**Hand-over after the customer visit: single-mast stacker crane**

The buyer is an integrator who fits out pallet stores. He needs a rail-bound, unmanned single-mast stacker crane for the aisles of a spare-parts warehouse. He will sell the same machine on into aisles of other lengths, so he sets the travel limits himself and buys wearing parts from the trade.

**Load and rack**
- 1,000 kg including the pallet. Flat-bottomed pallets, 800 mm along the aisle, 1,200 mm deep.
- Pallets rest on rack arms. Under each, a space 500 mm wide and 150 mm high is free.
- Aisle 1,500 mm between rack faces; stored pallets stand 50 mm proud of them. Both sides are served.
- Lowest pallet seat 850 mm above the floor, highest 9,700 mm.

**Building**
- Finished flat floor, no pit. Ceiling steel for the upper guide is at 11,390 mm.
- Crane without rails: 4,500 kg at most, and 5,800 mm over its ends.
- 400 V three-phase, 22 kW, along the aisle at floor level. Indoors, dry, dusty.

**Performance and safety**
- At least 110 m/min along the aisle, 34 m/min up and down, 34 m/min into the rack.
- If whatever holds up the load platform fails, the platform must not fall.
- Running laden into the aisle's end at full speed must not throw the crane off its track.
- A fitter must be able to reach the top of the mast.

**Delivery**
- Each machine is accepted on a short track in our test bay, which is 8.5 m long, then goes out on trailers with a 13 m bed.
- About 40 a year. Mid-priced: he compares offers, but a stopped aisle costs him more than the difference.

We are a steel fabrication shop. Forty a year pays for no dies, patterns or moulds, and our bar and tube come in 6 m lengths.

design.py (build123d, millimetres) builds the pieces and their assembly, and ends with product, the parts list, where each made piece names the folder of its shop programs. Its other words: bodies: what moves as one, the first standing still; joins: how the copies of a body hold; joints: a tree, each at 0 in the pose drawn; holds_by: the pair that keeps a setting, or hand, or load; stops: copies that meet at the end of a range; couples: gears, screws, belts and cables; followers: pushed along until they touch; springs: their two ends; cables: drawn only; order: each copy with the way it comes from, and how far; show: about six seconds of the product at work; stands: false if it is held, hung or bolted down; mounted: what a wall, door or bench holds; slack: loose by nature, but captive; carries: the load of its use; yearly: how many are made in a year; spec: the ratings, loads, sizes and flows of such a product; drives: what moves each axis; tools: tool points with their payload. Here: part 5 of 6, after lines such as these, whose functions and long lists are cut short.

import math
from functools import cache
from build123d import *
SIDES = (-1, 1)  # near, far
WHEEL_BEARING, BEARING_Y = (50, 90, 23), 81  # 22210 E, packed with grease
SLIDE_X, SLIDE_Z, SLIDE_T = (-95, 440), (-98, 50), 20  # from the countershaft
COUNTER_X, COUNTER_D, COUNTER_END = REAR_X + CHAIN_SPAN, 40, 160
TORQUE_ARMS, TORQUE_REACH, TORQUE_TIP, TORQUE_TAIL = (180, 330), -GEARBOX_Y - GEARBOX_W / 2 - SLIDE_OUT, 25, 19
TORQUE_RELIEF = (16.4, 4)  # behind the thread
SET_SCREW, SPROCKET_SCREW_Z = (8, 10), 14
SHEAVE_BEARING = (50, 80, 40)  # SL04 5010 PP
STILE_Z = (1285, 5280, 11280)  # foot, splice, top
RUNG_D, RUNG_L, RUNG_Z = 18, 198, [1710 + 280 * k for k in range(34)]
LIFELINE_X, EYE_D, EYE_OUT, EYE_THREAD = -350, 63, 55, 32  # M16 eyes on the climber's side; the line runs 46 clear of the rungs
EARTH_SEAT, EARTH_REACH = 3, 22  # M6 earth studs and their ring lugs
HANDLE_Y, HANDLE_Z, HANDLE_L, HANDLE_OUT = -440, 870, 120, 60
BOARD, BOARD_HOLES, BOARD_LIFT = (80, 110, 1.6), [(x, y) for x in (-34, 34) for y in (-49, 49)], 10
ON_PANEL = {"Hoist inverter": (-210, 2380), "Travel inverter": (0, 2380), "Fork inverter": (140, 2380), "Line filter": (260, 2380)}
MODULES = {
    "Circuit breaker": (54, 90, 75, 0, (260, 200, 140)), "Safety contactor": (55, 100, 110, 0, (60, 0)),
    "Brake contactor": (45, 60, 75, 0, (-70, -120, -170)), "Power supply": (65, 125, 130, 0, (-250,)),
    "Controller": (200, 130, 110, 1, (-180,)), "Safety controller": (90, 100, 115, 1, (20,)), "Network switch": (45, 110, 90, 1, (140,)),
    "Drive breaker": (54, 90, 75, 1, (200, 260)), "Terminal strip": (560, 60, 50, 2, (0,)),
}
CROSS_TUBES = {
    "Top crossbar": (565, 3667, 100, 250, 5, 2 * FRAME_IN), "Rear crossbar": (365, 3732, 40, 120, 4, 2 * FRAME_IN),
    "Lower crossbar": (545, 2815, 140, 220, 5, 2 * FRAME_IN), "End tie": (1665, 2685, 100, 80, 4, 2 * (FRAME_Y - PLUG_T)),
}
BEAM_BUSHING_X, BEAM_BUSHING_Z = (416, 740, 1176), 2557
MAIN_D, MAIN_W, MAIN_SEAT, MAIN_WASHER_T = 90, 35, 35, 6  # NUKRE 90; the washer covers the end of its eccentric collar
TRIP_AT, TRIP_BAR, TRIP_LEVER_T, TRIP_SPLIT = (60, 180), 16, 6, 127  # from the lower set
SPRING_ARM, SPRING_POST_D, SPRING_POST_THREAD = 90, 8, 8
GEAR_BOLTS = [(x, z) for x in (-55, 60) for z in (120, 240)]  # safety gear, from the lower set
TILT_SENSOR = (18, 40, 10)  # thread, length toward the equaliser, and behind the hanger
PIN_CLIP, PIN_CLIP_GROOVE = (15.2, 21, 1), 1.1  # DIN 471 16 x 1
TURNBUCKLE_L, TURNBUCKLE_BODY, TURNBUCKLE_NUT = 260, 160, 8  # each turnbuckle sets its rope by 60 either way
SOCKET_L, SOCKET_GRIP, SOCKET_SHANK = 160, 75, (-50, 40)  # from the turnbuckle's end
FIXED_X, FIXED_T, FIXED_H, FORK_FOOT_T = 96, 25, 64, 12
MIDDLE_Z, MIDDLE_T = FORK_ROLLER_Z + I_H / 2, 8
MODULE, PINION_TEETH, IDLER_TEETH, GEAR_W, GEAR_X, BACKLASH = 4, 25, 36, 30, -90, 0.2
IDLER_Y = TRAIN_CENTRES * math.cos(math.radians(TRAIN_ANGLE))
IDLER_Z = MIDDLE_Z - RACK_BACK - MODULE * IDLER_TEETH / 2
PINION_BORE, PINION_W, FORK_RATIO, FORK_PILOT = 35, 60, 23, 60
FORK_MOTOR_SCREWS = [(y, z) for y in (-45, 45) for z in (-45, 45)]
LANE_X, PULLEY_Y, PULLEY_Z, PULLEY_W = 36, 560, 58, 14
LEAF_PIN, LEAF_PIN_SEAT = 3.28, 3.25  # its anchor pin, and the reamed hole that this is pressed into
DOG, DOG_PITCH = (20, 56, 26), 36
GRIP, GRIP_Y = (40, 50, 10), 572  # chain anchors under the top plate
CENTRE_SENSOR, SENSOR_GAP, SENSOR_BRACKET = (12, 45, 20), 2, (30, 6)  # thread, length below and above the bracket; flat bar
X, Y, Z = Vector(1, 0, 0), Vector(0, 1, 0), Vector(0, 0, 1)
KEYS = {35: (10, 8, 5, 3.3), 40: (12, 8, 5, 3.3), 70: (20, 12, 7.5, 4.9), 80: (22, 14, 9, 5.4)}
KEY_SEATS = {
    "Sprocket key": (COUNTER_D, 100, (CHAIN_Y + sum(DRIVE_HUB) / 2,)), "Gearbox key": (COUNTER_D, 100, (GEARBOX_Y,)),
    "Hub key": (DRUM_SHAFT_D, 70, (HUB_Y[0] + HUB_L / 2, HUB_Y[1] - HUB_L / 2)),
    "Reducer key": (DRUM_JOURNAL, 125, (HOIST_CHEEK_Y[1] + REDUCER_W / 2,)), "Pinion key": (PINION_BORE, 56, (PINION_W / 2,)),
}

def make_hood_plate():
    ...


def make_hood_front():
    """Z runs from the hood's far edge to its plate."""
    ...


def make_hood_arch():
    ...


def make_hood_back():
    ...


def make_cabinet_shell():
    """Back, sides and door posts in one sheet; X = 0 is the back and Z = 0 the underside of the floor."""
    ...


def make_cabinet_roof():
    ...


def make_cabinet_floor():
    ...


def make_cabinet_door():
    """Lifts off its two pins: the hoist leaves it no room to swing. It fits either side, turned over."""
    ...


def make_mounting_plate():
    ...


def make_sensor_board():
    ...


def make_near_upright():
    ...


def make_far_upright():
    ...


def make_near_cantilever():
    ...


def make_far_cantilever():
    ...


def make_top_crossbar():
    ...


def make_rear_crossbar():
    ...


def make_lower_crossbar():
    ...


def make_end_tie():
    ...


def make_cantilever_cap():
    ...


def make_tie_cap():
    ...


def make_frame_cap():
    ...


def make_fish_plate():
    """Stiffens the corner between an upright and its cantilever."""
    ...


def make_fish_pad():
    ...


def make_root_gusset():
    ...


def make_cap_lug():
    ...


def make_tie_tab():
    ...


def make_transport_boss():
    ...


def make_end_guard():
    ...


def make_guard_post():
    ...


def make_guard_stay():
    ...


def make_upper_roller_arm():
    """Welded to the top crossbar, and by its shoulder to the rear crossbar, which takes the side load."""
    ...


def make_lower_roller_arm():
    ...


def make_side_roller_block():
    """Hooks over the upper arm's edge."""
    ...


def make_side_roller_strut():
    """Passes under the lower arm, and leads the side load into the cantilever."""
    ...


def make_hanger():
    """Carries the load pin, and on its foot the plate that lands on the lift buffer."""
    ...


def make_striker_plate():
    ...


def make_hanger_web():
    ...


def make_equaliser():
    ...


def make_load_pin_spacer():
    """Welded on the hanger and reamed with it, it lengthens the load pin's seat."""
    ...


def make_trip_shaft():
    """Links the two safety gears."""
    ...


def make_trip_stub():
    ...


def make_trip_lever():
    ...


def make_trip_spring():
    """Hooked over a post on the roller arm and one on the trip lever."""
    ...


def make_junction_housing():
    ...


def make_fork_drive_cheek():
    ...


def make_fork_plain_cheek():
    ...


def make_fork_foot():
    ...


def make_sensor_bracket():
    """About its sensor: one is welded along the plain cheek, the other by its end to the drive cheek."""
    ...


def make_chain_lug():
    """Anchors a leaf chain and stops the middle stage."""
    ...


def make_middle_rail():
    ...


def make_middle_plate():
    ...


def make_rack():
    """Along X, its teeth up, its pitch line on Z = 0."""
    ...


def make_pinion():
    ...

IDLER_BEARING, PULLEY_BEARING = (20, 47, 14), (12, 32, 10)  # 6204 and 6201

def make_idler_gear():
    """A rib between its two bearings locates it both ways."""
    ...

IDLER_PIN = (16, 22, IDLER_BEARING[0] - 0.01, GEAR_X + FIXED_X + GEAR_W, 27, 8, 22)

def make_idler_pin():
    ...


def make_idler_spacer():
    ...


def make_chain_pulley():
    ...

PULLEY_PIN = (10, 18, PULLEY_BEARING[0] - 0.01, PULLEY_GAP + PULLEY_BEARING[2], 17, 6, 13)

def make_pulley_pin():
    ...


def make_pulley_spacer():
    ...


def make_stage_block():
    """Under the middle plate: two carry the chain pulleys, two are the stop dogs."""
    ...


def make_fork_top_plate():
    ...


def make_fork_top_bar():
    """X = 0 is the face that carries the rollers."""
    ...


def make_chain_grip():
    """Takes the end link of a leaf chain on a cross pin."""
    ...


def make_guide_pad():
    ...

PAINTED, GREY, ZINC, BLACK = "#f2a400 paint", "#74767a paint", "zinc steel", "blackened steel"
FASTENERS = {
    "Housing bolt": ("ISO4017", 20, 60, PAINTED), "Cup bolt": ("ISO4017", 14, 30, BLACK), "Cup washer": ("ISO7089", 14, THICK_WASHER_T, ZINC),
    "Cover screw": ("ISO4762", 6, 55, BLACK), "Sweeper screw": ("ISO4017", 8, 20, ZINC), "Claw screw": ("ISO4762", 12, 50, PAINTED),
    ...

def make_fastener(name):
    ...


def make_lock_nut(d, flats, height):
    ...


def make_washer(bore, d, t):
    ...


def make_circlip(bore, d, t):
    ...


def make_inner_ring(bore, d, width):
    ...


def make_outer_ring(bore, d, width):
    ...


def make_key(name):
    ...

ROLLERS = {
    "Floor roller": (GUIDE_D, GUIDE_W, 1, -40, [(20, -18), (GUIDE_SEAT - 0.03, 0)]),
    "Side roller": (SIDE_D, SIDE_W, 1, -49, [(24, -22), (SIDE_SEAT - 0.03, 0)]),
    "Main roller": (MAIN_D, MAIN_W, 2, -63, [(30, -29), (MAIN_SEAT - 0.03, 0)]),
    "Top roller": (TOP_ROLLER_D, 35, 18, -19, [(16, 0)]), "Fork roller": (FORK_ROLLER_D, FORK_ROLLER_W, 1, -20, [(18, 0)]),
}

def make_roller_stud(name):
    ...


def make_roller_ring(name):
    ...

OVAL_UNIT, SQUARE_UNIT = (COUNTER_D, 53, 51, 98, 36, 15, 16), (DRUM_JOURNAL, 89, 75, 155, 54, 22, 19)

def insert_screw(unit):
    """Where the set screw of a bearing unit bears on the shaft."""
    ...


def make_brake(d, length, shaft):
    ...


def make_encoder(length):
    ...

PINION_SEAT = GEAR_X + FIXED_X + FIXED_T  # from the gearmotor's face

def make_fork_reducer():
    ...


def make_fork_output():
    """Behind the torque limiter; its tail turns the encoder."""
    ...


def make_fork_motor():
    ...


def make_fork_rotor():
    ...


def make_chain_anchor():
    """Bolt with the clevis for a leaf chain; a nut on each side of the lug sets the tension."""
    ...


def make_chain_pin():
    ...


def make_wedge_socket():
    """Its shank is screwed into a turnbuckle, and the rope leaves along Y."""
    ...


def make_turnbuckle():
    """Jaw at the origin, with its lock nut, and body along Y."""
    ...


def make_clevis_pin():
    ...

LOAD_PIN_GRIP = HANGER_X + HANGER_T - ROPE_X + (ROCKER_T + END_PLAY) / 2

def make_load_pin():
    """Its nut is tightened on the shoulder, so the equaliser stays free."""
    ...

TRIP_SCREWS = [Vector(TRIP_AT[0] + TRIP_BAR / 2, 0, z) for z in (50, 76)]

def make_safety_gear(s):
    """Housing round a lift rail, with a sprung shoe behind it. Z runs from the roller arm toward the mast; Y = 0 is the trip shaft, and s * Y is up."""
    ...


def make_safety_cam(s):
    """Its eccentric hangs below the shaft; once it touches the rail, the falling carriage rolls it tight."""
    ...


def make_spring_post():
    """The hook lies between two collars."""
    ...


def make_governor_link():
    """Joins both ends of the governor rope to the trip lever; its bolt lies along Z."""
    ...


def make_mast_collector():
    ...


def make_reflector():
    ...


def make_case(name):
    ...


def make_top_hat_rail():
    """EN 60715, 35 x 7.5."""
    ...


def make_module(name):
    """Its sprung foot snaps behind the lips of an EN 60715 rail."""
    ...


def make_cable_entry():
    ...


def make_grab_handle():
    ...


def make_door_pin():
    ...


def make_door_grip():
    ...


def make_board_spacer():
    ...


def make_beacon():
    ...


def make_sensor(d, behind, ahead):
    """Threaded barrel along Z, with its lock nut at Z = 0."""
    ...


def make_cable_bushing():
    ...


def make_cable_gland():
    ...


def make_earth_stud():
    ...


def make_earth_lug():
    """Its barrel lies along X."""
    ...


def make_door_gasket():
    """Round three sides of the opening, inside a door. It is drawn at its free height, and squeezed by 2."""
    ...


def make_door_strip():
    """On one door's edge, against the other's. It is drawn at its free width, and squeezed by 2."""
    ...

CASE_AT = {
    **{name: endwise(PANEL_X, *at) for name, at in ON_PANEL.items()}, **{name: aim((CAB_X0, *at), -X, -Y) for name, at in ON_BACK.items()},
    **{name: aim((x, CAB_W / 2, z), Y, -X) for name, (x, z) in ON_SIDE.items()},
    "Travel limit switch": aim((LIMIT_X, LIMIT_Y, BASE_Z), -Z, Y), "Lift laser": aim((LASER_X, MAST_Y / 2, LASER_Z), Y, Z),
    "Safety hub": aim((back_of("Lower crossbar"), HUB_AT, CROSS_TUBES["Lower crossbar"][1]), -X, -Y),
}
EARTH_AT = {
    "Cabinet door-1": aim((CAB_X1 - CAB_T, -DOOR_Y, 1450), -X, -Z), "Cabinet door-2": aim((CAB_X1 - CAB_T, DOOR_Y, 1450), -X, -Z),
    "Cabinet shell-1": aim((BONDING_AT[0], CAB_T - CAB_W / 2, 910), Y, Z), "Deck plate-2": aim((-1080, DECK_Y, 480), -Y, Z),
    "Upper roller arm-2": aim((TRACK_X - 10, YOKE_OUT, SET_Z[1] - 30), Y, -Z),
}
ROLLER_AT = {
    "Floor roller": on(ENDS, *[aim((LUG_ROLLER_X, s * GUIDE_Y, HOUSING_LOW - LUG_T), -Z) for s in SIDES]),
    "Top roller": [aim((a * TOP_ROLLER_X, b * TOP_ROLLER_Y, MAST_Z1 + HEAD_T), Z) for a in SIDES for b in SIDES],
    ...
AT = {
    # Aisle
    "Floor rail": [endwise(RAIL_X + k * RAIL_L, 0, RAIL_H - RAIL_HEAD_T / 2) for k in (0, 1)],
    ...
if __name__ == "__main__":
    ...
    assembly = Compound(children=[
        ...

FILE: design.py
        *[at * make_fastener("Stay screw") for at in AT["Stay screw"]],  # Stay screw
        *[at * make_hood_plate() for at in AT["Hood plate"]],  # Hood plate
        *[at * make_hood_front() for at in AT["Hood front"]],  # Hood front
        *[at * make_hood_arch() for at in AT["Hood arch"]],  # Hood arch
        *[at * make_hood_back() for at in AT["Hood back"]],  # Hood back
        *[at * make_fastener("Hood bolt") for at in AT["Hood bolt"]],  # Hood bolt
        *[at * make_fastener("Hood screw") for at in AT["Hood screw"]],  # Hood screw
        *[at * make_beacon() for at in AT["Beacon"]],  # Beacon
        *[at * make_lock_nut(20, 26, 6) for at in AT["Beacon nut"]],  # Beacon nut
        *[at * make_cabinet_shell() for at in AT["Cabinet shell"]],  # Cabinet shell
        *[at * make_cabinet_floor() for at in AT["Cabinet floor"]],  # Cabinet floor
        *[at * make_cabinet_roof() for at in AT["Cabinet roof"]],  # Cabinet roof
        *[at * make_fastener("Cabinet bolt") for at in AT["Cabinet bolt"]],  # Cabinet bolt
        *[at * make_cabinet_door() for at in AT["Cabinet door"]],  # Cabinet door
        *[at * make_fastener("Door screw") for at in AT["Door screw"]],  # Door screw
        *[at * make_door_pin() for at in AT["Door pin"]],  # Door pin
        *[at * make_door_grip() for at in AT["Door grip"]],  # Door grip
        *[at * make_fastener("Bonding screw") for at in AT["Bonding screw"]],  # Bonding screw
        *[at * make_fastener("Standoff") for at in AT["Standoff"]],  # Standoff
        *[at * make_mounting_plate() for at in AT["Mounting plate"]],  # Mounting plate
        *[at * make_fastener("Plate screw") for at in AT["Plate screw"]],  # Plate screw
        *[at * make_case("Hoist inverter") for at in AT["Hoist inverter"]],  # Hoist inverter
        *[at * make_case("Travel inverter") for at in AT["Travel inverter"]],  # Travel inverter
        *[at * make_case("Fork inverter") for at in AT["Fork inverter"]],  # Fork inverter
        *[at * make_case("Line filter") for at in AT["Line filter"]],  # Line filter
        *[at * make_case("Main isolator") for at in AT["Main isolator"]],  # Main isolator
        *[at * make_case("Stop button") for at in AT["Stop button"]],  # Stop button
        *[at * make_case("Braking resistor") for at in AT["Braking resistor"]],  # Braking resistor
        *[at * make_case("Travel resistor") for at in AT["Travel resistor"]],  # Travel resistor
        *[at * make_case("Travel laser") for at in AT["Travel laser"]],  # Travel laser
        *[at * make_case("Data link") for at in AT["Data link"]],  # Data link
        *[at * make_case("Filter fan") for at in AT["Filter fan"]],  # Filter fan
        *[at * make_case("Outlet filter") for at in AT["Outlet filter"]],  # Outlet filter
        *[at * make_case("Travel limit switch") for at in AT["Travel limit switch"]],  # Travel limit switch
        *[at * make_case("Lift laser") for at in AT["Lift laser"]],  # Lift laser
        *[at * make_fastener("Inverter screw") for at in AT["Inverter screw"]],  # Inverter screw
        *[at * make_fastener("Case screw") for at in AT["Case screw"]],  # Case screw
        *[at * make_fastener("Clinch nut") for at in AT["Clinch nut"]],  # Clinch nut
        *[at * make_fastener("Plate nut") for at in AT["Plate nut"]],  # Plate nut
        *[at * make_fastener("Entry nut") for at in AT["Entry nut"]],  # Entry nut
        *[at * make_door_gasket() for at in AT["Door gasket"]],  # Door gasket
        *[at * make_door_strip() for at in AT["Door strip"]],  # Door strip
        *[at * make_earth_stud() for at in AT["Earth stud"]],  # Earth stud
        *[at * make_earth_lug() for at in AT["Earth lug"]],  # Earth lug
        *[at * make_fastener("Earth nut") for at in AT["Earth nut"]],  # Earth nut
        *[at * make_cable_bushing() for at in AT["Plate grommet"]],  # Plate grommet
        *[at * make_top_hat_rail() for at in AT["Top-hat rail"]],  # Top-hat rail
        *[at * make_fastener("Top-hat screw") for at in AT["Top-hat screw"]],  # Top-hat screw
        *[at * make_module("Circuit breaker") for at in AT["Circuit breaker"]],  # Circuit breaker
        *[at * make_module("Safety contactor") for at in AT["Safety contactor"]],  # Safety contactor
        *[at * make_module("Brake contactor") for at in AT["Brake contactor"]],  # Brake contactor
        *[at * make_module("Power supply") for at in AT["Power supply"]],  # Power supply
        *[at * make_module("Controller") for at in AT["Controller"]],  # Controller
        *[at * make_module("Safety controller") for at in AT["Safety controller"]],  # Safety controller
        *[at * make_module("Network switch") for at in AT["Network switch"]],  # Network switch
        *[at * make_module("Drive breaker") for at in AT["Drive breaker"]],  # Drive breaker
        *[at * make_module("Terminal strip") for at in AT["Terminal strip"]],  # Terminal strip
        *[at * make_cable_entry() for at in AT["Cable entry"]],  # Cable entry
        *[at * make_fastener("Entry screw") for at in AT["Entry screw"]],  # Entry screw
        *[at * make_grab_handle() for at in AT["Grab handle"]],  # Grab handle
        *[at * make_fastener("Handle screw") for at in AT["Handle screw"]],  # Handle screw
        *[at * make_sensor_board() for at in AT["Sensor board"]],  # Sensor board
        *[at * make_board_spacer() for at in AT["Board spacer"]],  # Board spacer
        *[at * make_fastener("Board screw") for at in AT["Board screw"]],  # Board screw
        *[at * make_near_upright() for at in AT["Near upright"]],  # Near upright
        *[at * make_far_upright() for at in AT["Far upright"]],  # Far upright
        *[at * make_near_cantilever() for at in AT["Near cantilever"]],  # Near cantilever
        *[at * make_far_cantilever() for at in AT["Far cantilever"]],  # Far cantilever
        *[at * make_cantilever_cap() for at in AT["Cantilever cap"]],  # Cantilever cap
        *[at * make_top_crossbar() for at in AT["Top crossbar"]],  # Top crossbar
        *[at * make_rear_crossbar() for at in AT["Rear crossbar"]],  # Rear crossbar
        *[at * make_lower_crossbar() for at in AT["Lower crossbar"]],  # Lower crossbar
        *[at * make_end_tie() for at in AT["End tie"]],  # End tie
        *[at * make_tie_cap() for at in AT["Tie cap"]],  # Tie cap
        *[at * make_frame_cap() for at in AT["Frame cap"]],  # Frame cap
        *[at * make_fish_plate() for at in AT["Fish plate"]],  # Fish plate
        *[at * make_fish_pad() for at in AT["Fish pad"]],  # Fish pad
        *[at * make_root_gusset() for at in AT["Root gusset"]],  # Root gusset
        *[at * make_cap_lug() for at in AT["Cap lug"]],  # Cap lug
        *[at * make_tie_tab() for at in AT["Tie tab"]],  # Tie tab
        *[at * make_transport_boss() for at in AT["Transport boss"]],  # Transport boss
        *[at * make_fastener("Transport washer") for at in AT["Transport washer"]],  # Transport washer
        *[at * make_fastener("Transport bolt") for at in AT["Transport bolt"]],  # Transport bolt
        *[at * make_guard_stay() for at in AT["Guard stay"]],  # Guard stay
        *[at * make_guard_post() for at in AT["Guard post"]],  # Guard post
        *[at * make_end_guard() for at in AT["End guard"]],  # End guard
        *[at * make_fastener("Guard bolt") for at in AT["Guard bolt"]],  # Guard bolt
        *[at * make_fastener("Guard screw") for at in AT["Guard screw"]],  # Guard screw
        *[at * make_lower_roller_arm() for at in AT["Lower roller arm"]],  # Lower roller arm
        *[at * make_upper_roller_arm() for at in AT["Upper roller arm"]],  # Upper roller arm
        *[at * make_side_roller_strut() for at in AT["Side roller strut"]],  # Side roller strut
        *[at * make_side_roller_block() for at in AT["Side roller block"]],  # Side roller block
        *[at * make_roller_stud("Floor roller") for at in AT["Floor roller stud"]],  # Floor roller stud
        *[at * make_roller_ring("Floor roller") for at in AT["Floor roller ring"]],  # Floor roller ring
        *[at * make_roller_stud("Top roller") for at in AT["Top roller stud"]],  # Top roller stud
        *[at * make_roller_ring("Top roller") for at in AT["Top roller ring"]],  # Top roller ring
        *[at * make_roller_stud("Main roller") for at in AT["Main roller stud"]],  # Main roller stud
        *[at * make_roller_ring("Main roller") for at in AT["Main roller ring"]],  # Main roller ring
        *[at * make_roller_stud("Side roller") for at in AT["Side roller stud"]],  # Side roller stud
        *[at * make_roller_ring("Side roller") for at in AT["Side roller ring"]],  # Side roller ring
        *[at * make_roller_stud("Fork roller") for at in AT["Fork roller stud"]],  # Fork roller stud
        *[at * make_roller_ring("Fork roller") for at in AT["Fork roller ring"]],  # Fork roller ring
        *[at * make_inner_ring(*WHEEL_BEARING) for at in AT["Wheel bearing inner"]],  # Wheel bearing inner
        *[at * make_outer_ring(*WHEEL_BEARING) for at in AT["Wheel bearing outer"]],  # Wheel bearing outer
        *[at * make_inner_ring(*SHEAVE_BEARING) for at in AT["Sheave bearing inner"]],  # Sheave bearing inner
        *[at * make_outer_ring(*SHEAVE_BEARING) for at in AT["Sheave bearing outer"]],  # Sheave bearing outer
        *[at * make_inner_ring(*IDLER_BEARING) for at in AT["Idler bearing inner"]],  # Idler bearing inner
        *[at * make_outer_ring(*IDLER_BEARING) for at in AT["Idler bearing outer"]],  # Idler bearing outer
        *[at * make_inner_ring(*PULLEY_BEARING) for at in AT["Pulley bearing inner"]],  # Pulley bearing inner
        *[at * make_outer_ring(*PULLEY_BEARING) for at in AT["Pulley bearing outer"]],  # Pulley bearing outer
        *[at * make_washer(36, 56, MAIN_WASHER_T) for at in AT["Roller washer"]],  # Roller washer
        *[at * make_lock_nut(30, 46, 15) for at in AT["Roller nut"]],  # Roller nut
        *[at * make_lock_nut(24, 36, 12) for at in AT["Side roller nut"]],  # Side roller nut
        *[at * make_lock_nut(20, 30, 10) for at in AT["Floor roller nut"]],  # Floor roller nut
        *[at * make_safety_gear(-1) for at in AT["Near safety gear"]],  # Near safety gear
        *[at * make_safety_gear(1) for at in AT["Far safety gear"]],  # Far safety gear
        *[at * make_safety_cam(-1) for at in AT["Near safety cam"]],  # Near safety cam
        *[at * make_safety_cam(1) for at in AT["Far safety cam"]],  # Far safety cam
        *[at * make_fastener("Trip screw") for at in AT["Trip screw"]],  # Trip screw
        *[at * make_fastener("Safety gear bolt") for at in AT["Safety gear bolt"]],  # Safety gear bolt
        *[at * make_trip_shaft() for at in AT["Trip shaft"]],  # Trip shaft
        *[at * make_trip_stub() for at in AT["Trip stub"]],  # Trip stub
        *[at * make_trip_lever() for at in AT["Trip lever"]],  # Trip lever
        *[at * make_trip_spring() for at in AT["Trip spring"]],  # Trip spring
        *[at * make_spring_post() for at in AT["Spring post"]],  # Spring post
        *[at * make_governor_link() for at in AT["Governor link"]],  # Governor link
        *[at * make_fastener("Link bolt") for at in AT["Link bolt"]],  # Link bolt
        *[at * make_mast_collector() for at in AT["Mast collector"]],  # Mast collector
        *[at * make_reflector() for at in AT["Reflector"]],  # Reflector
        *[at * make_fastener("Arm screw") for at in AT["Arm screw"]],  # Arm screw
        *[at * make_hanger() for at in AT["Hanger"]],  # Hanger
        *[at * make_striker_plate() for at in AT["Striker plate"]],  # Striker plate
        *[at * make_hanger_web() for at in AT["Hanger web"]],  # Hanger web
        *[at * make_equaliser() for at in AT["Equaliser"]],  # Equaliser
        *[at * make_load_pin() for at in AT["Load pin"]],  # Load pin
        *[at * make_load_pin_spacer() for at in AT["Load pin spacer"]],  # Load pin spacer
        *[at * make_lock_nut(24, 36, 12) for at in AT["Load pin nut"]],  # Load pin nut
        *[at * make_fastener("Rocker dowel") for at in AT["Rocker dowel"]],  # Rocker dowel
        *[at * make_wedge_socket() for at in AT["Wedge socket"]],  # Wedge socket

        *[at * make_lock_nut(16, 24, TURNBUCKLE_NUT) for at in AT["Socket nut"]],  # Socket nut
        *[at * make_turnbuckle() for at in AT["Turnbuckle"]],  # Turnbuckle
        *[at * make_clevis_pin() for at in AT["Clevis pin"]],  # Clevis pin
        *[at * make_circlip(*PIN_CLIP) for at in AT["Pin circlip"]],  # Pin circlip
        *[at * make_sensor(*TILT_SENSOR) for at in AT["Tilt sensor"]],  # Tilt sensor
        *[at * make_case("Safety hub") for at in AT["Safety hub"]],  # Safety hub
        *[at * make_junction_housing() for at in AT["Junction housing"]],  # Junction housing
        *[at * make_fastener("Junction washer") for at in AT["Junction washer"]],  # Junction washer
        *[at * make_fastener("Junction screw") for at in AT["Junction screw"]],  # Junction screw
        *[at * make_sensor(30, 35, 45) for at in AT["Load sensor"]],  # Load sensor
        *[at * make_lock_nut(30, 36, 5) for at in AT["Load sensor nut"]],  # Load sensor nut
        *[at * make_sensor(18, 30, 30) for at in AT["Photo sensor"]],  # Photo sensor
        *[at * make_cable_gland() for at in AT["Cable gland"]],  # Cable gland
        *[at * make_lock_nut(25, 30, 5) for at in AT["Gland nut"]],  # Gland nut
        *[at * make_cable_bushing() for at in AT["Cable bushing"]],  # Cable bushing
        *[at * make_fork_drive_cheek() for at in AT["Fork drive cheek"]],  # Fork drive cheek
        *[at * make_fork_plain_cheek() for at in AT["Fork plain cheek"]],  # Fork plain cheek
        *[at * make_fork_foot() for at in AT["Fork foot"]],  # Fork foot
        *[at * make_fastener("Fork bolt") for at in AT["Fork bolt"]],  # Fork bolt
        *[at * make_chain_lug() for at in AT["Chain lug"]],  # Chain lug
        *[at * make_chain_anchor() for at in AT["Chain anchor"]],  # Chain anchor
        *[at * make_fastener("Anchor nut") for at in AT["Anchor nut"]],  # Anchor nut
        *[at * make_sensor(*CENTRE_SENSOR) for at in AT["Centre sensor"]],  # Centre sensor
        *[at * make_sensor_bracket() for at in AT["Sensor bracket"]],  # Sensor bracket
        *[at * make_fastener("Flag screw") for at in AT["Flag screw"]],  # Flag screw
        *[at * make_guide_pad() for at in AT["Guide pad"]],  # Guide pad
        *[at * make_fastener("Pad washer") for at in AT["Pad washer"]],  # Pad washer
        *[at * make_fastener("Pad screw") for at in AT["Pad screw"]],  # Pad screw
        *[at * make_fork_reducer() for at in AT["Fork reducer"]],  # Fork reducer
        *[at * make_fork_motor() for at in AT["Fork motor"]],  # Fork motor
        *[at * make_fork_rotor() for at in AT["Fork rotor"]],  # Fork rotor
        *[at * make_fork_output() for at in AT["Fork output"]],  # Fork output
        *[at * make_brake(110, 46, 20) for at in AT["Fork brake"]],  # Fork brake
        *[at * make_encoder(45) for at in AT["Fork encoder"]],  # Fork encoder
        *[at * make_fastener("Fork motor screw") for at in AT["Fork motor screw"]],  # Fork motor screw
        *[at * make_pinion() for at in AT["Pinion"]],  # Pinion
        *[at * make_key("Pinion key") for at in AT["Pinion key"]],  # Pinion key
        *[at * make_washer(10.5, 45, 3) for at in AT["Pinion washer"]],  # Pinion washer
        *[at * make_fastener("Pinion screw") for at in AT["Pinion screw"]],  # Pinion screw
        *[at * make_washer(IDLER_BEARING[0], 28, GEAR_W - 2 * IDLER_BEARING[2]) for at in AT["Idler shim"]],  # Idler shim
        *[at * make_idler_gear() for at in AT["Idler gear"]],  # Idler gear
        *[at * make_idler_pin() for at in AT["Idler pin"]],  # Idler pin
        *[at * make_idler_spacer() for at in AT["Idler spacer"]],  # Idler spacer
        *[at * make_middle_rail() for at in AT["Middle rail"]],  # Middle rail
        *[at * make_middle_plate() for at in AT["Middle plate"]],  # Middle plate
        *[at * make_rack() for at in AT["Rack"]],  # Rack
        *[at * make_fastener("Middle screw") for at in AT["Middle screw"]],  # Middle screw
        *[at * make_stage_block() for at in AT["Stage block"]],  # Stage block
        *[at * make_fastener("Block screw") for at in AT["Block screw"]],  # Block screw
        *[at * make_chain_pulley() for at in AT["Chain pulley"]],  # Chain pulley
        *[at * make_pulley_pin() for at in AT["Pulley pin"]],  # Pulley pin
        *[at * make_pulley_spacer() for at in AT["Pulley spacer"]],  # Pulley spacer
        *[at * make_fork_top_plate() for at in AT["Fork top plate"]],  # Fork top plate
        *[at * make_fork_top_bar() for at in AT["Fork top bar"]],  # Fork top bar
        *[at * make_fastener("Top screw") for at in AT["Top screw"]],  # Top screw
        *[at * make_chain_grip() for at in AT["Chain grip"]],  # Chain grip
        *[at * make_chain_pin() for at in AT["Chain pin"]],  # Chain pin
        *[at * make_fastener("Grip screw") for at in AT["Grip screw"]],  # Grip screw
    ])


# ---------------------------------------------------------------- the product

def every(*names):
    return [f"{name}-{k + 1}" for name in names for k in range(len(AT[name]))]


def share(k, count, *names):
    """The copies that belong to the k-th of `count` like assemblies."""
    return [copy for name in names for copy in every(name)[k * len(AT[name]) // count:(k + 1) * len(AT[name]) // count]]


def case_screws(*names):
    cases = [name for name in CASE_AT if name not in ON_PANEL]
    return [copy for name in names for copy in share(cases.index(name), len(cases), "Case screw")]


def place(copy):
    name, _, number = copy.rpartition("-")
    return Plane(AT[name][int(number) - 1])


def xyz(vector):
    return [round(v, 4) + 0 for v in Vector(vector)]


S355, SHEET, C45, ALLOY, POM = "structural steel S355", "steel DC01", "steel C45", "alloy steel 42CrMo4", "acetal (POM)"
DARK, LIGHT, STEEL = "#3a3838 plastic", "#c8cacc plastic", "steel"
MADE = {
    (S355, PAINTED): [
        "Near base beam", "Far base beam", "Base rib", "Buffer seat", "Base end plate", "Deck plate", "Hoist bearer", "Cabinet bearer",
        "Claw hook", "Buffer ram", "Slide plate", "Draw lug", "Foot tongue", "Rope guard", "Sensor bracket", "Cap lug", "Root gusset", "Fish pad", "Tie tab",
        "Rail claw", "Housing flange", "Housing cheek", "Housing roof", "Housing nose", "Saddle", "Roller plate", "Mast near wall", "Mast far wall",
        "Mast front wall", "Mast rear wall", "Mast rib", "Mast brace", "Mast foot", "Mast ledge", "Top stop", "Head plate", "Head cheek", "Head catch",
        "Rung", "Ladder collar", "Ladder bracket", "Near upright", "Far upright", "Near cantilever", "Far cantilever", "Cantilever cap", *CROSS_TUBES,
        "Tie cap", "Frame cap", "Fish plate", "Transport boss", "Guard stay", "Guard post", "Lower roller arm", "Upper roller arm", "Side roller block",
        "Side roller strut", "Striker plate", "Load pin spacer", "Rail backing", "Hanger", "Hanger web", "Fork drive cheek", "Fork plain cheek", "Fork foot", "Chain lug", "Middle plate", "Fork top plate", "Fork top bar"],
    (S355, GREY): ["Floor rail", "Rail foot", "Top rail", "Lower stile", "Upper stile", "Hoist bed", "Bearing cheek", "Reducer cheek", "Drum", "Drum flange", "Drum hub", "Hood plate"],
    (S355, ZINC): ["Keeper plate", "Hood stay", "Equaliser", "Trip shaft", "Trip stub", "Trip lever", "Chain grip", "Stage block"],
    (S355, BLACK): ["Drum spacer", "Sheave spacer", "Idler spacer", "Pulley spacer"],
    (SHEET, GREY): ["Hood front", "Hood arch", "Hood back", "Cabinet shell", "Cabinet floor", "Cabinet roof", "Cabinet door"],
    (SHEET, PAINTED): ["End guard"],
    ("galvanised steel DX51D", ZINC): ["Mounting plate", "Foot shim"],
    (C45, BLACK): ["Bearing cup", "Seal cover", "Torque pin", "Chain pulley"],
    (C45, STEEL): ["Rack"],
    ("spring steel", STEEL): ["Trip spring"],
    (C45, PAINTED): ["Sheave", "Lift rail"],
    (ALLOY, STEEL): ["Wheel", "Axle", "Countershaft", "Drum shaft", "Sheave pin", "Idler pin", "Pulley pin", "Middle rail", "Pinion", "Idler gear"],
    (POM, "black plastic"): ["Rail sweeper", "Guide pad"],
    ("PA12", DARK): ["Junction housing"],
    ("FR4", "green"): ["Sensor board"],
}


def bought(what, kg, finish=STEEL, *threads, **more):
    return {"bought": what, "grams": round(kg * 1000), "finish": finish, **({"threads": list(threads)} if threads else {}), **more}


def male(d, pitch, z0, z1):
    return {"male": True, "d": d, "pitch": pitch, "from": [0, 0, z0], "to": [0, 0, z1]}


def female(d, pitch, mouth, depth, way=Z):
    return {"male": False, "d": d, "pitch": pitch, "from": xyz(mouth), "to": xyz(Vector(mouth) + way * depth)}


def set_screw_hole(tip, way=X, depth=SET_SCREW[1]):
    return female(SET_SCREW[0], 1.25, tip, depth, way)


# Threads of the pins and their seats
THREADS = {
    "Torque pin": [male(20, 2.5, -TORQUE_RELIEF[1], -TORQUE_TAIL)], "Slide plate": [female(20, 2.5, (x, 0, 0), SLIDE_T) for x in TORQUE_ARMS],
    "Idler pin": [male(16, 2, 0, -IDLER_PIN[1])], "Fork drive cheek": [female(16, 2, (s * IDLER_Y, IDLER_Z, 0), FIXED_T) for s in SIDES],
    "Pulley pin": [male(10, 1.5, 0, -PULLEY_PIN[1])], "Stage block": [female(10, 1.5, (-DOG[0] / 2, 0, PULLEY_Z - MIDDLE_Z), DOG[0], X)],
}
TRAVEL_UNIT = "hollow-shaft bevel gearbox 12:1 with rubber-bushed torque eyes, motor 400 V 5.5 kW 1450 rpm, 36 Nm brake and safety encoder"
HOIST_UNIT = "parallel-shaft helical gearbox 36:1 with square-frame motor 400 V 15 kW 1460 rpm, blower, 200 Nm brake with hand release and encoder"
FORK_UNIT = "bevel gearbox 23:1 with torque limiter set to 150 Nm, brake motor 400 V 1.1 kW 1420 rpm and absolute 24 V IO-Link encoder on the output"
BUFFER_UNIT = "hydraulic crane buffer on feet, stroke 400, 16 kJ, with gas return"
SAFETY_UNIT = "progressive safety gear with eccentric cam for a dry, drawn 60 mm rail, 2000 kg a pair"
ROLLER_UNITS = {
    "Floor roller": ("track roller NUKRE 52, eccentric stud M20x1.5", 0.47, 1.5), "Side roller": ("track roller NUKRE 72, eccentric stud M24x1.5", 1.05, 1.5),
    "Main roller": ("track roller NUKRE 90, eccentric stud M30x1.5", 2.0, 1.5), "Top roller": ("polyurethane guide roller 70 x 35, stud M16", 0.5, 2),
    "Fork roller": ("full-complement cam follower 40 x 20, bears 25 kN, short stud M18x1.5 for a tapped hole", 0.22, 1.5),
}
BEARING_UNITS = {"Wheel bearing": ("spherical roller bearing 22210 E", 0.62), "Sheave bearing": ("sealed cylindrical roller bearing SL04 5010 PP", 0.76)}
BOUGHT = {
    **{name: {"bought": f"{standard} {'' if standard == 'ISO2338' else 'M'}{d}" + ("" if standard in ("ISO7089", "ISO4032", "ISO7040", "CLINCH") else f"x{length}"), "finish": finish}
       for name, (standard, d, length, finish) in FASTENERS.items()},
    **{f"{name} stud": bought(what, kg / 2, STEEL, male(ROLLERS[name][4][0][0], pitch, ROLLERS[name][4][0][1], ROLLERS[name][3]))
       for name, (what, kg, pitch) in ROLLER_UNITS.items()},
    **{f"{name} ring": bought(what, kg / 2) for name, (what, kg, _) in ROLLER_UNITS.items()},
    **{f"{name} {part}": bought(what, kg * f) for name, (what, kg) in BEARING_UNITS.items() for part, f in (("inner", 0.3), ("outer", 0.7))},
    **{f"{name} bearing {part}": {"bought": f"BEARING {size}"} for name, size in (("Idler", 6204), ("Pulley", 6201)) for part in ("inner", "outer")},
    **{name: {"bought": f"parallel key DIN 6885 A {KEYS[d][0]} x {KEYS[d][1]} x {length}", "material": C45, "finish": STEEL} for name, (d, length, _) in KEY_SEATS.items()},
    "Travel reducer": bought(TRAVEL_UNIT, 51, GREY), "Travel output": bought(TRAVEL_UNIT, 2.6), "Travel motor": bought(TRAVEL_UNIT, 34, GREY),
    "Travel rotor": bought(TRAVEL_UNIT, 17), "Travel brake": bought(TRAVEL_UNIT, 8, BLACK), "Travel encoder": bought(TRAVEL_UNIT, 0.4, DARK),
    "Travel cowl": bought(TRAVEL_UNIT, 2, GREY),
    "Hoist reducer": bought(HOIST_UNIT, 75, GREY), "Hoist output": bought(HOIST_UNIT, 20), "Hoist third shaft": bought(HOIST_UNIT, 9),
    "Hoist second shaft": bought(HOIST_UNIT, 8), "Hoist motor": bought(HOIST_UNIT, 62, GREY), "Hoist rotor": bought(HOIST_UNIT, 26),
    "Hoist brake": bought(HOIST_UNIT, 14, BLACK), "Hoist encoder": bought(HOIST_UNIT, 0.4, DARK), "Hoist blower": bought(HOIST_UNIT, 9, GREY),
    "Fork reducer": bought(FORK_UNIT, 8, GREY, *[female(8, 1.25, (0, y, z), 18, -X) for y, z in FORK_MOTOR_SCREWS]),
    "Fork output": bought(FORK_UNIT, 2, STEEL, female(10, 1.5, (0, 0, PINION_SEAT + PINION_W - 0.5), 21, -Z)),
    "Fork motor": bought(FORK_UNIT, 9, GREY), "Fork rotor": bought(FORK_UNIT, 4), "Fork brake": bought(FORK_UNIT, 2, BLACK), "Fork encoder": bought(FORK_UNIT, 0.4, DARK),
    "Oval housing": bought("flange bearing unit UCFL208", 1.0, GREY),
    "Oval insert": bought("flange bearing unit UCFL208", 0.6, STEEL, set_screw_hole(insert_screw(OVAL_UNIT), depth=6.5)),
    "Drum bearing housing": bought("flange bearing unit UCF214", 4.1, GREY),
    "Drum bearing insert": bought("flange bearing unit UCF214", 2.1, STEEL, set_screw_hole(insert_screw(SQUARE_UNIT), depth=9.5)),
    "Axle sprocket": bought("sprocket 16B-1, 15 teeth, bore 60 H7", 1.6, BLACK),
    "Drive sprocket": bought("sprocket 16B-1, 18 teeth, long hub, bore 40 with keyway", 5.3, BLACK, set_screw_hole((0, -COUNTER_D / 2, SPROCKET_SCREW_Z), -Y, 25)),
    "Lip seal": bought("shaft seal DIN 3760 A 55 x 72 x 8", 0.03, "black rubber", material="rubber NBR"),
    "Roller chain": bought("self-lubricating roller chain ISO 606 16B-1, 48 links", 3.3, BLACK),
    "Shaft end washer": bought("shaft end washer 13 x 52 x 4", 0.06, GREY), "Pinion washer": bought("shaft end washer 10.5 x 45 x 3", 0.035, ZINC),
    "Idler shim": bought("support washer DIN 988 20 x 28 x 2", 0.005),
    "Nose stop": bought("polyurethane buffer 80 x 70, stud M12", 0.4, "black rubber", male(12, 1.75, 0, -12)),
    "Floor buffer": bought(BUFFER_UNIT, 20, GREY), "Buffer rod": bought(BUFFER_UNIT, 8, "chrome"),
    "Locating ring": bought("bearing locating ring 90 x 2", 0.016), "Circlip": bought("circlip DIN 471 50 x 2", 0.01, BLACK, material="spring steel", flexible=True),
    "Lift buffer": bought("polyurethane buffer 125 x 100, 2.5 kJ, stud M12", 1.0, "black rubber", male(12, 1.75, 0, -12)),
    "Roller nut": bought("thin nut M30x1.5", 0.11, ZINC, female(30, 1.5, (0, 0, 0), 15)),
    "Load pin nut": {"bought": "ISO4035 M24x1.5"}, "Side roller nut": {"bought": "ISO4035 M24x1.5"}, "Floor roller nut": {"bought": "ISO4035 M20x1.5", "finish": PAINTED},
    "Roller washer": bought("heavy washer 36 x 56 x 6", 0.07, ZINC),
    "Rope wraps": bought("steel wire rope 10 mm 6x36 IWRC, breaks at 70 kN", 2.2, STEEL),
    "Rope clamp": bought("drum rope clamp for 10 mm rope", 0.1, ZINC),
    "Wedge socket": bought("wedge socket EN 13411-7 for 10 mm rope, with M16 shank", 0.9, BLACK,
                           {"male": True, "d": 16, "pitch": 2, "from": [0, SOCKET_SHANK[1], 0], "to": [0, SOCKET_SHANK[0], 0]}),
    "Turnbuckle": bought("forged turnbuckle M16 with one jaw and its lock nut, breaks at 78 kN", 1.1, ZINC,
                         female(16, 2, (0, TURNBUCKLE_L, 0), TURNBUCKLE_BODY / 2, -Y)),
    "Clevis pin": bought("hardened clevis pin 16 x 42 with head and groove", 0.08), "Socket nut": {"bought": "ISO4035 M16"},
    "Pin circlip": bought("circlip DIN 471 16 x 1", 0.001, BLACK, material="spring steel", flexible=True),
    "Tilt sensor": bought("inductive safety sensor M18, 24 V 0.5 W, two channels", 0.06, STEEL, male(18, 1, 0, -TILT_SENSOR[1])),
    "Safety hub": bought("IO-Link Safety input hub 24 V 2 W, 4 ports", 0.25, DARK),
    "Load pin": bought("load measuring pin 30 mm, 25 kN, 24 V, for overload and slack rope", 0.5, STEEL, male(24, 1.5, -LOAD_PIN_GRIP, -LOAD_PIN_GRIP - 16)),
    **{f"{name} safety gear": bought(SAFETY_UNIT, 4.5, BLACK, *[female(12, 1.75, (x, z - TRIP_AT[1], 0), 25) for x, z in GEAR_BOLTS]) for name in ("Near", "Far")},
    **{f"{name} safety cam": bought(SAFETY_UNIT, 0.8, STEEL, *map(set_screw_hole, TRIP_SCREWS)) for name in ("Near", "Far")},
    "Spring post": bought("grooved anchor post M8", 0.02, ZINC, male(8, 1.25, 0, -SPRING_POST_THREAD)),
    "Governor": bought("overspeed governor 200 mm, trips at 0.9 m/s, pulls 300 N, with switch", 7, GREY),
    "Governor sheave": bought("overspeed governor 200 mm, trips at 0.9 m/s, pulls 300 N, with switch", 4, BLACK),
    "Tensioner": bought("spring tension pulley 200 mm for a governor rope", 6, GREY), "Tensioner sheave": bought("spring tension pulley 200 mm for a governor rope", 3, BLACK),
    "Governor link": bought("double socket for 6 mm governor rope", 0.3, ZINC, female(10, 1.5, (0, 0, -12), 9)),
    "Chain anchor": bought("leaf chain anchor bolt M8", 0.04, ZINC, male(8, 1.25, 0, -65)),
    "Chain pin": bought(f"hardened and ground dowel pin {LEAF_PIN} h6 x {GRIP[0]}, for LL0622", 0.003),
    "Lifeline eye": bought("anchor eye EN 795 A, M16, with stand-off collar", 0.38, ZINC, male(16, 2, 0, -EYE_THREAD)),
    "Floor conductor": bought("shrouded conductor bar, 4 poles, 400 V 60 A", 14, DARK),
    "Floor collector": bought("sprung current collector, 4 poles, 400 V 60 A", 1.2, DARK),
    "Mast conductor": bought("shrouded conductor rail, 8 poles, 400 V 25 A, with data over the bars", 18, LIGHT),
    "Mast collector": bought("sprung current collector, 8 poles, 400 V 25 A, with data modem and 8-port IO-Link Safety master", 1.5, DARK),
    "Geared limit switch": bought("geared limit switch 24 V, 4 cams, 12:1", 1.0, DARK),
    "Limit switch shaft": bought("geared limit switch 24 V, 4 cams, 12:1", 0.15, STEEL, male(12, 1.75, 0, -20)),
    "Reflector": bought("laser reflector on its bracket", 0.3, LIGHT),
    "Hoist inverter": bought("fan-cooled inverter 400 V 15 kW 32 A with safe torque off", 12, DARK),
    "Travel inverter": bought("fan-cooled inverter 400 V 7.5 kW 18 A with safe torque off", 6, DARK),
    "Fork inverter": bought("fan-cooled inverter 400 V 1.5 kW 4 A with safe torque off", 2, DARK),
    "Filter fan": bought("filter fan 24 V 26 W, 230 m3/h", 1.5, GREY), "Outlet filter": bought("outlet filter 250 mm", 0.6, GREY),
    "Plate grommet": bought("cable grommet for a 25 mm hole", 0.004, "black rubber"), "Stile cap": bought("ribbed rubber plug for 48.3 mm tube", 0.015, "black rubber", material="rubber EPDM"),
    "Line filter": bought("line filter 400 V 50 A", 4, "aluminium"), "Main isolator": bought("enclosed isolator switch 400 V 63 A", 0.9, LIGHT),
    "Stop button": bought("emergency stop button 24 V, two channels, enclosed", 0.25, "#c0281e plastic"),
    "Braking resistor": bought("caged braking resistor 30 ohm 3 kW with thermostat", 7, ZINC),
    "Travel resistor": bought("caged braking resistor 60 ohm 1 kW, 10 kW peak, with thermostat", 3, ZINC),
    "Travel laser": bought("laser distance sensor 24 V 5 W, +-2 mm", 0.9, DARK), "Lift laser": bought("laser distance sensor 24 V 5 W, +-2 mm, side-looking", 0.9, DARK),
    "Data link": bought("optical data link 24 V 4 W", 0.8, DARK), "Travel limit switch": bought("coded magnetic limit switch 24 V, two channels", 0.2, DARK),
    "Circuit breaker": bought("circuit breaker 400 V, 3 poles, 6 to 40 A", 0.4, LIGHT), "Safety contactor": bought("contactor 400 V 50 A with mirror contact, coil 24 V", 1.0, LIGHT),
    "Drive breaker": bought("circuit breaker 400 V, 3 poles, 20 A for travel and 6 A for the fork", 0.4, LIGHT),
    "Brake contactor": bought("contactor 400 V 7 A with mirror contact, coil 24 V", 0.3, LIGHT), "Power supply": bought("power supply 400 V to 24 V 10 A", 1.1, "aluminium"),
    "Controller": bought("PLC 24 V 15 W with inputs and outputs", 1.5, DARK), "Safety controller": bought("safety controller 24 V 6 W with speed monitor and safe Ethernet", 0.4, "#e8c400 plastic"),
    "Network switch": bought("Ethernet switch 24 V 4 W, 8 ports", 0.3, DARK), "Terminal strip": bought("terminal strip 400 V 57 A with earth terminals", 1.2, LIGHT),
    "Top-hat rail": bought("top-hat rail EN 60715 35 x 7.5", 0.2, ZINC), "Cable entry": bought("cable entry plate with 16 grommets and strain relief", 0.6, DARK),
    "Grab handle": bought("bow handle 120 mm, M6", 0.2, DARK, *[female(6, 1, (s * HANDLE_L / 2, 0, 0), 12) for s in SIDES]),
    "Door pin": bought("shoulder screw ISO 7379 8 x 6, M6", 0.01, GREY, male(6, 1, 0, -11)), "Door grip": bought("self-adhesive flush pull 110 x 36", 0.03, "#74767a plastic"),
    "Board spacer": bought("hexagon spacer M3 x 10, male and female", 0.002, "brass", male(3, 0.5, 0, -5), female(3, 0.5, (0, 0, BOARD_LIFT), 6, -Z)),
    "Beacon": bought("flashing beacon with sounder 24 V 4 W", 0.3, "#ff9a14 plastic", male(20, 1.5, 0, -14)),
    "Beacon nut": bought("lock nut M20x1.5", 0.01, ZINC, female(20, 1.5, (0, 0, 0), 6)),
    "Load sensor": bought("photoelectric sensor M30, 24 V 1 W", 0.15, DARK, male(30, 1.5, 0, -35)),
    "Load sensor nut": bought("lock nut M30x1.5", 0.02, ZINC, female(30, 1.5, (0, 0, 0), 5)),
    "Photo sensor": bought("photoelectric sensor M18, 24 V 1 W", 0.06, BLACK, male(18, 1, 0, -30)),
    "Centre sensor": bought("inductive safety sensor M12, 24 V 0.3 W, two channels", 0.03, STEEL, male(12, 1, 0, -CENTRE_SENSOR[1])),
    "Cable gland": bought("cable gland M25x1.5 with multi-hole insert and strain relief", 0.03, DARK, male(25, 1.5, 0, -10)),
    "Gland nut": bought("lock nut M25x1.5", 0.01, ZINC, female(25, 1.5, (0, 0, 0), 5)),
    "Cable clip": bought("steel cable clip for 6 mm", 0.005, ZINC), "Limit magnet": bought("coded permanent magnet 90 x 22 x 20", 0.06, DARK),
    "Earth stud": bought("flanged earth weld stud M6 x 10", 0.005, STEEL, male(6, 1, EARTH_SEAT, EARTH_SEAT + 10), material="mild steel S235"),
    "Earth lug": bought("earth ring terminal M6 for 10 mm2", 0.003, ZINC, material="copper"),
    "Door gasket": bought("hollow EPDM gasket profile 10 x 18", 0.25, "black rubber", material="rubber EPDM"),
    "Door strip": bought("hollow EPDM gasket profile 13 x 10", 0.13, "black rubber", material="rubber EPDM"),
    "Cable bushing": bought("cable grommet for a 25 mm hole", 0.004, "black rubber"),
}

# Shafts, wheels and rollers: what carries each, and its copies. It turns about the axis of the first.
STAGE_OF_ROLLER = {"Floor roller": ["base"] * 4, "Top roller": ["base"] * 4, "Main roller": ["carriage"] * 8, "Side roller": ["carriage"] * 4,
                   "Fork roller": ["carriage"] * 8 + ["fork top"] * 8}
TURNING = {
    "drive wheel": ("base", share(0, 2, "Wheel", "Axle", "Wheel bearing inner", "Circlip") + every("Axle sprocket")),
    "idle wheel": ("base", share(1, 2, "Wheel", "Axle", "Wheel bearing inner", "Circlip")),
    "countershaft": ("base", every("Countershaft", "Sprocket key", "Drive sprocket", "Oval insert", "Gearbox key", "Travel output", "Shaft end washer", "Shaft end screw")
                     + ["Sprocket screw-1", "Insert screw-1", "Insert screw-2"]),
    "travel rotor": ("base", every("Travel rotor")),
    "drum": ("base", every("Drum", "Drum flange", "Drum hub", "Drum shaft", "Drum spacer", "Hub key", "Reducer key", "Rope wraps", "Rope clamp",
                           "Clamp bolt", "Drum bearing insert", "Limit switch shaft", "Hoist output") + ["Insert screw-3"]),
    "hoist third shaft": ("base", every("Hoist third shaft")), "hoist second shaft": ("base", every("Hoist second shaft")), "hoist rotor": ("base", every("Hoist rotor")),
    **{f"sheave {k + 1}": ("base", share(k, 2, "Sheave", "Sheave bearing outer")) for k in (0, 1)},
    "governor": ("base", every("Governor sheave")), "tensioner": ("base", every("Tensioner sheave")),
    "pinion": ("carriage", every("Pinion", "Pinion key", "Pinion washer", "Pinion screw", "Fork output")),
    "fork rotor": ("carriage", every("Fork rotor")),
    **{f"idler {k + 1}": ("carriage", share(k, 2, "Idler gear", "Idler bearing outer")) for k in (0, 1)},
    **{f"pulley {k + 1}": ("fork middle", share(k, 2, "Chain pulley", "Pulley bearing outer")) for k in (0, 1)},
    **{f"{name.lower()} {k + 1}": (body, [f"{name} ring-{k + 1}"]) for name, bodies in STAGE_OF_ROLLER.items() for k, body in enumerate(bodies)},
}
ON_THE_BUILDING = every("Rail foot", "Top rail", "Floor conductor", "Limit magnet", "Floor buffer")
BODIES = {
    "aisle": ON_THE_BUILDING + every("Floor rail"),
    **{f"buffer {k}": [f"Buffer rod-{k}"] for k in (1, 2)},
    "carriage": every(
        "Near upright", "Far upright", "Near cantilever", "Far cantilever", "Cantilever cap", *CROSS_TUBES, "Tie cap", "Frame cap", "Fish plate",
        "Transport boss", "Transport washer", "Transport bolt", "Guard stay", "Guard post", "End guard", "Guard bolt", "Guard screw", "Lower roller arm",
        "Upper roller arm", "Side roller block", "Side roller strut", "Main roller stud", "Side roller stud", "Roller washer", "Roller nut", "Side roller nut",
        "Striker plate", "Cable gland", "Gland nut", "Idler shim", "Near safety gear", "Far safety gear",
        "Safety gear bolt", "Trip spring", "Tilt sensor", "Safety hub", "Sensor bracket", "Cap lug", "Root gusset", "Fish pad", "Tie tab",
        "Mast collector", "Reflector", "Arm screw", "Hanger", "Hanger web", "Load pin", "Load pin spacer",
        "Load pin nut", "Rocker dowel", "Junction housing", "Junction washer", "Junction screw", "Load sensor", "Load sensor nut", "Photo sensor", "Cable bushing",
        "Fork drive cheek", "Fork plain cheek", "Fork foot", "Fork bolt", "Chain lug", "Chain anchor", "Anchor nut", "Centre sensor", "Fork reducer",
        "Fork motor", "Fork brake", "Fork encoder", "Fork motor screw", "Idler pin", "Idler spacer", "Idler bearing inner")
    + share(0, 2, "Fork roller stud", "Guide pad", "Pad washer", "Pad screw") + share(1, 2, "Sensor board", "Board spacer", "Board screw")
    + share(4, 5, "Earth stud", "Earth lug", "Earth nut") + case_screws("Safety hub") + ["Spring post-1"],
    "equaliser": every("Equaliser"),
    **{f"rope end {k + 1}": share(k, 2, "Turnbuckle", "Wedge socket", "Socket nut", "Clevis pin", "Pin circlip") for k in (0, 1)},
    "trip": every("Trip shaft", "Trip stub", "Trip screw", "Trip lever", "Governor link", "Link bolt", "Near safety cam", "Far safety cam") + ["Spring post-2"],
    "fork middle": every("Middle rail", "Middle plate", "Rack", "Middle screw", "Stage block", "Block screw", "Pulley pin", "Pulley spacer", "Pulley bearing inner")
    + ["Flag screw-1"],
    "fork top": every("Fork top plate", "Fork top bar", "Top screw", "Chain grip", "Chain pin", "Grip screw")
    + share(1, 2, "Fork roller stud", "Guide pad", "Pad washer", "Pad screw", "Flag screw"),
    **{name: copies for name, (_, copies) in TURNING.items()},
}
BODIES["base"] = [copy for copy in every(*AT) if not any(copy in copies for copies in BODIES.values())]


def joined(how, first, second):
    """Each copy of the longer list with its partner in the shorter."""
    a, b = (every(x) if isinstance(x, str) else x for x in (first, second))
    count = max(len(a), len(b))
    return [[a[k * len(a) // count], b[k * len(b) // count], how] for k in range(count)]


def welded(first, *others):
    """Every copy of the first piece to every copy of the others."""
    return [[a, b, "weld"] for a in every(first) for b in every(*others)]


BEAMS, SIDE_WALLS, END_WALLS = ("Near base beam", "Far base beam"), ("Mast near wall", "Mast far wall"), ("Mast front wall", "Mast rear wall")
UPRIGHTS, CANTILEVERS = ("Near upright", "Far upright"), ("Near cantilever", "Far cantilever")
# Welds are MAG; the sheet covers are TIG-welded, which also closes their bend reliefs, and the earth studs are stud-welded.
# The wheels and the axle sprocket are shrunk on hot
JOINS = [
    [*every("Floor rail"), "weld"], [*every("Rail foot"), "weld"], *joined("weld", "Floor rail", "Rail foot"),
    *welded("Buffer ram", "Far base beam"), *joined("weld", "Draw lug", every(*BEAMS)), *welded("Mast foot", "Foot tongue"),
    *welded("Base rib", *BEAMS), *welded("Buffer seat", *BEAMS), *welded("Base end plate", *BEAMS), *welded("Deck plate", "Hoist bearer", "Cabinet bearer"),
    *joined("weld", "Deck plate", every(*BEAMS)),
    *[j for name in ("Housing flange", "Housing roof", "Housing nose", "Saddle", "Roller plate") for j in joined("weld", "Housing cheek", name)],
    *joined("press", "Wheel", "Axle"), ["Axle sprocket-1", "Axle-1", "press"], *joined("press", "Wheel bearing inner", "Axle"), *joined("press", "Lip seal", "Seal cover"),
    *[j for wall in SIDE_WALLS for j in welded(wall, *END_WALLS)], *welded("Mast foot", *SIDE_WALLS, *END_WALLS), *welded("Mast rib", "Mast far wall", *END_WALLS),
    *joined("weld", "Mast brace", every("Mast rib")[:-1]), *joined("weld", "Mast brace", every("Mast rib")[1:]),
    *joined("weld", "Rail backing", every(*SIDE_WALLS)),
    *welded("Mast ledge", *END_WALLS), *joined("weld", "Mast ledge", every(*SIDE_WALLS)), *joined("press", "Foot dowel", "Mast foot"),
    *welded("Head plate", "Head cheek", "Head catch"), *welded("Rope guard", "Head cheek"), *joined("press", "Sheave bearing outer", "Sheave"),
    *[[rung, "Lower stile-1" if z < STILE_Z[1] else "Upper stile-1", "weld"] for rung, z in zip(every("Rung"), RUNG_Z)],
    *joined("weld", every("Ladder collar")[:3], "Lower stile"), *joined("weld", every("Ladder collar")[2:], "Upper stile"), *joined("weld", "Ladder collar", "Ladder bracket"),
    *joined("press", "Stile cap", "Upper stile"),
    *welded("Hoist bed", "Bearing cheek", "Reducer cheek"), *joined("weld", "Drum hub", "Drum flange"), *welded("Drum", "Drum flange"), *joined("linked", "Rope wraps", "Drum"),
    *welded("Hood plate", "Hood front", "Hood arch", "Hood back"), *welded("Cabinet shell", "Cabinet roof", "Cabinet floor"),
    *joined("press", every("Standoff")[:12], "Cabinet shell"), *joined("press", every("Standoff")[12:14], "Cabinet floor"),
    *joined("press", every("Standoff")[14:], "Cabinet roof"), *joined("glue", "Door grip", "Cabinet door"),
    *joined("press", "Clinch nut", "Cabinet shell"), *joined("press", "Plate grommet", "Mounting plate"),
    *joined("press", "Plate nut", "Mounting plate"), *joined("press", "Entry nut", "Cabinet floor"), *joined("weld", "Earth stud", list(EARTH_AT)),
    *joined("glue", "Door gasket", "Cabinet door"), ["Door strip-1", "Cabinet door-1", "glue"],
    *[[copy, f"Top-hat rail-{MODULES[name][3] + 1}", "snap"] for name in MODULES for copy in every(name)],
    *joined("weld", every(*UPRIGHTS), every(*CANTILEVERS)), *joined("weld", "Cantilever cap", every(*CANTILEVERS)),
    *[j for name in ("Top crossbar", "Rear crossbar", "Lower crossbar", "Frame cap") for j in welded(name, *UPRIGHTS)],
    *welded("End tie", *CANTILEVERS, "Tie cap", "Guard stay"), *joined("weld", "Guard stay", "Guard post"),
    *joined("weld", "Fish plate", every(*UPRIGHTS)), *joined("weld", "Fish plate", every(*CANTILEVERS)), *joined("weld", "Transport boss", every(*UPRIGHTS, "Fish plate")),
    *welded("Top crossbar", "Upper roller arm", "Frame cap"), *welded("Lower crossbar", "Lower roller arm", "Hanger web"), *welded("Hanger", "Hanger web", "Rear crossbar"),
    *joined("weld", "Side roller block", "Upper roller arm"), *welded("Rear crossbar", "Upper roller arm"),
    *joined("weld", "Side roller strut", "Lower roller arm"), *joined("weld", "Side roller strut", every(*CANTILEVERS)),
    *welded("Hanger", "Striker plate", "Load pin spacer"), *joined("press", "Rocker dowel", "Hanger"),
    *welded("Trip lever", "Trip stub"), *welded("Frame cap", "Cap lug"), *welded("End tie", "Tie tab"), *joined("weld", "Fish pad", every("Fish plate") * 2),
    *joined("weld", "Root gusset", every(*UPRIGHTS)), *joined("weld", "Root gusset", every(*CANTILEVERS)),
    *joined("press", "Cable bushing", every(*["Far cantilever"] * len(BEAM_BUSHING_X), "Lower crossbar")),
    *welded("Fork foot", "Fork drive cheek", "Fork plain cheek"), *joined("weld", "Chain lug", "Fork foot"), *joined("press", "Chain pin", "Chain grip"),
    *joined("weld", "Sensor bracket", every("Fork plain cheek", "Fork drive cheek")),
    *joined("press", "Idler bearing outer", "Idler gear"), *joined("press", "Pulley bearing outer", "Chain pulley"),
]


def put(copies, way=None, travel=100, **more):
    copies = copies if isinstance(copies, list) else every(copies) if copies in AT else [copies]
    return [{"put": copies, **({"from": xyz(way), "travel": travel} if way else {}), **more}]


def along_axis(copies, travel=80, sense=1):
    """Copies that go in along their own axes: one step for each direction."""
    ways = {}
    for copy in every(copies) if isinstance(copies, str) else copies:
        ways.setdefault(tuple(xyz(place(copy).z_dir * sense)), []).append(copy)
    return [step for way, some in ways.items() for step in put(some, Vector(way), travel)]


def rollers(name, numbers=None):
    return [step for k in numbers or range(1, len(ROLLER_AT[name]) + 1) for step in along_axis([f"{name} stud-{k}", f"{name} ring-{k}"], 60)]


def bearing(name, k, sense=1):
    return along_axis([f"{name} bearing inner-{k}", f"{name} bearing outer-{k}"], sense=sense)


def from_sides(copies, travel=100):
    return [step for copy in (every(copies) if isinstance(copies, str) else copies) for step in put(copy, Y * math.copysign(1, place(copy).origin.Y), travel)]


def into_channels(copies, lift):
    """Bolts that come in between the base beams' flanges, then along their axes."""
    sides = [[copy for copy in copies if place(copy).origin.Y * s > 0] for s in SIDES]
    return [step for s, some in zip(SIDES, sides) for step in put(some, path=[xyz(place(some[0]).z_dir * lift), [0, 300 * s, 0]])]


def earth_lug(k):
    return along_axis([f"Earth lug-{k}"], 40) + along_axis([f"Earth nut-{k}"], 40)


def group(name, *steps):
    return [{"group": name, "steps": sum(steps, [])}]


def wheel_block(k):
    def own(*names):
        return share(k, 2, *names)

    out, cups = X * SIDES[k], (2 * k + 1, 2 * k + 2)
    inner_ring, outer_ring = own("Locating ring")
    return (
        sum((group(f"cover {n}", put(f"Seal cover-{n}"), along_axis([f"Lip seal-{n}"], sense=-1)) for n in cups), [])
        + group(f"wheel set {k + 1}", put(own("Axle")), put(own("Wheel"), -Y, 160), put("Axle sprocket", -Y) if k == 0 else [],
                *[put(f"@cover {n}", place(f"Seal cover-{n}").z_dir) for n in cups], put(inner_ring, -Y), *[bearing("Wheel", n) for n in cups],
                along_axis(own("Circlip")), put(outer_ring, -Y), along_axis(own("Bearing cup")), along_axis(own("Cover screw")))
        + group(f"wheel block {k + 1}", put(own("Housing flange")), put(own("Housing cheek"), out), put(own("Saddle"), Z, 300), put(own("Housing nose"), out),
                put(own("Housing roof"), Z, 200), put(own("Roller plate"), -Z), put(own("Rail sweeper"), -Z, 200),
                along_axis(own("Sweeper washer")), along_axis(own("Sweeper screw")),
                put(f"@wheel set {k + 1}", -Z, 350), along_axis(own("Cup washer")), along_axis(own("Cup bolt")), along_axis(own("Nose stop")), rollers("Floor roller", cups),
                *[put(nut, path=[[0, 0, 21], [0, math.copysign(100, place(nut).origin.Y), 0]]) for nut in own("Floor roller nut")]))


TRAVEL_PARTS = every("Travel reducer", "Travel output", "Travel motor", "Travel rotor", "Travel brake", "Travel encoder", "Travel cowl")
HOIST_PARTS = every("Hoist reducer", "Hoist output", "Hoist third shaft", "Hoist second shaft", "Hoist motor", "Hoist rotor", "Hoist brake", "Hoist encoder", "Hoist blower")
FORK_PARTS = every("Fork reducer", "Fork output", "Fork motor", "Fork rotor", "Fork brake", "Fork encoder")
ORDER = sum([
    wheel_block(0), wheel_block(1),
    *[group(f"drum end {k}", put(f"Drum flange-{k}"), along_axis([f"Drum hub-{k}"])) for k in (1, 2)],
    group("drum", put("Drum"), put("@drum end 1", -Y), put("@drum end 2", Y), put("Rope wraps", in_place="wound"),
          along_axis("Rope clamp"), along_axis("Clamp bolt")),
    group("drum shaft", put("Drum shaft"), put("Hub key", X)),
    group("hood", put("Hood plate"), put(every("Hood front", "Hood arch", "Hood back"), Y), along_axis("Beacon"), along_axis("Beacon nut")),
    group("hoist frame", put("Hoist bed"), put(every("Bearing cheek", "Reducer cheek"), Z)),
    group("countershaft", put("Countershaft"), put("Sprocket key", X)),
    group("panel", put("Mounting plate"), along_axis("Plate nut"),
          put(every(*ON_PANEL, "Top-hat rail", "Plate grommet"), X), along_axis(every("Inverter screw", "Top-hat screw")), put(every(*MODULES), X),
          *[along_axis(share(0, 2, name)) for name in ("Board spacer", "Sensor board", "Board screw")]),
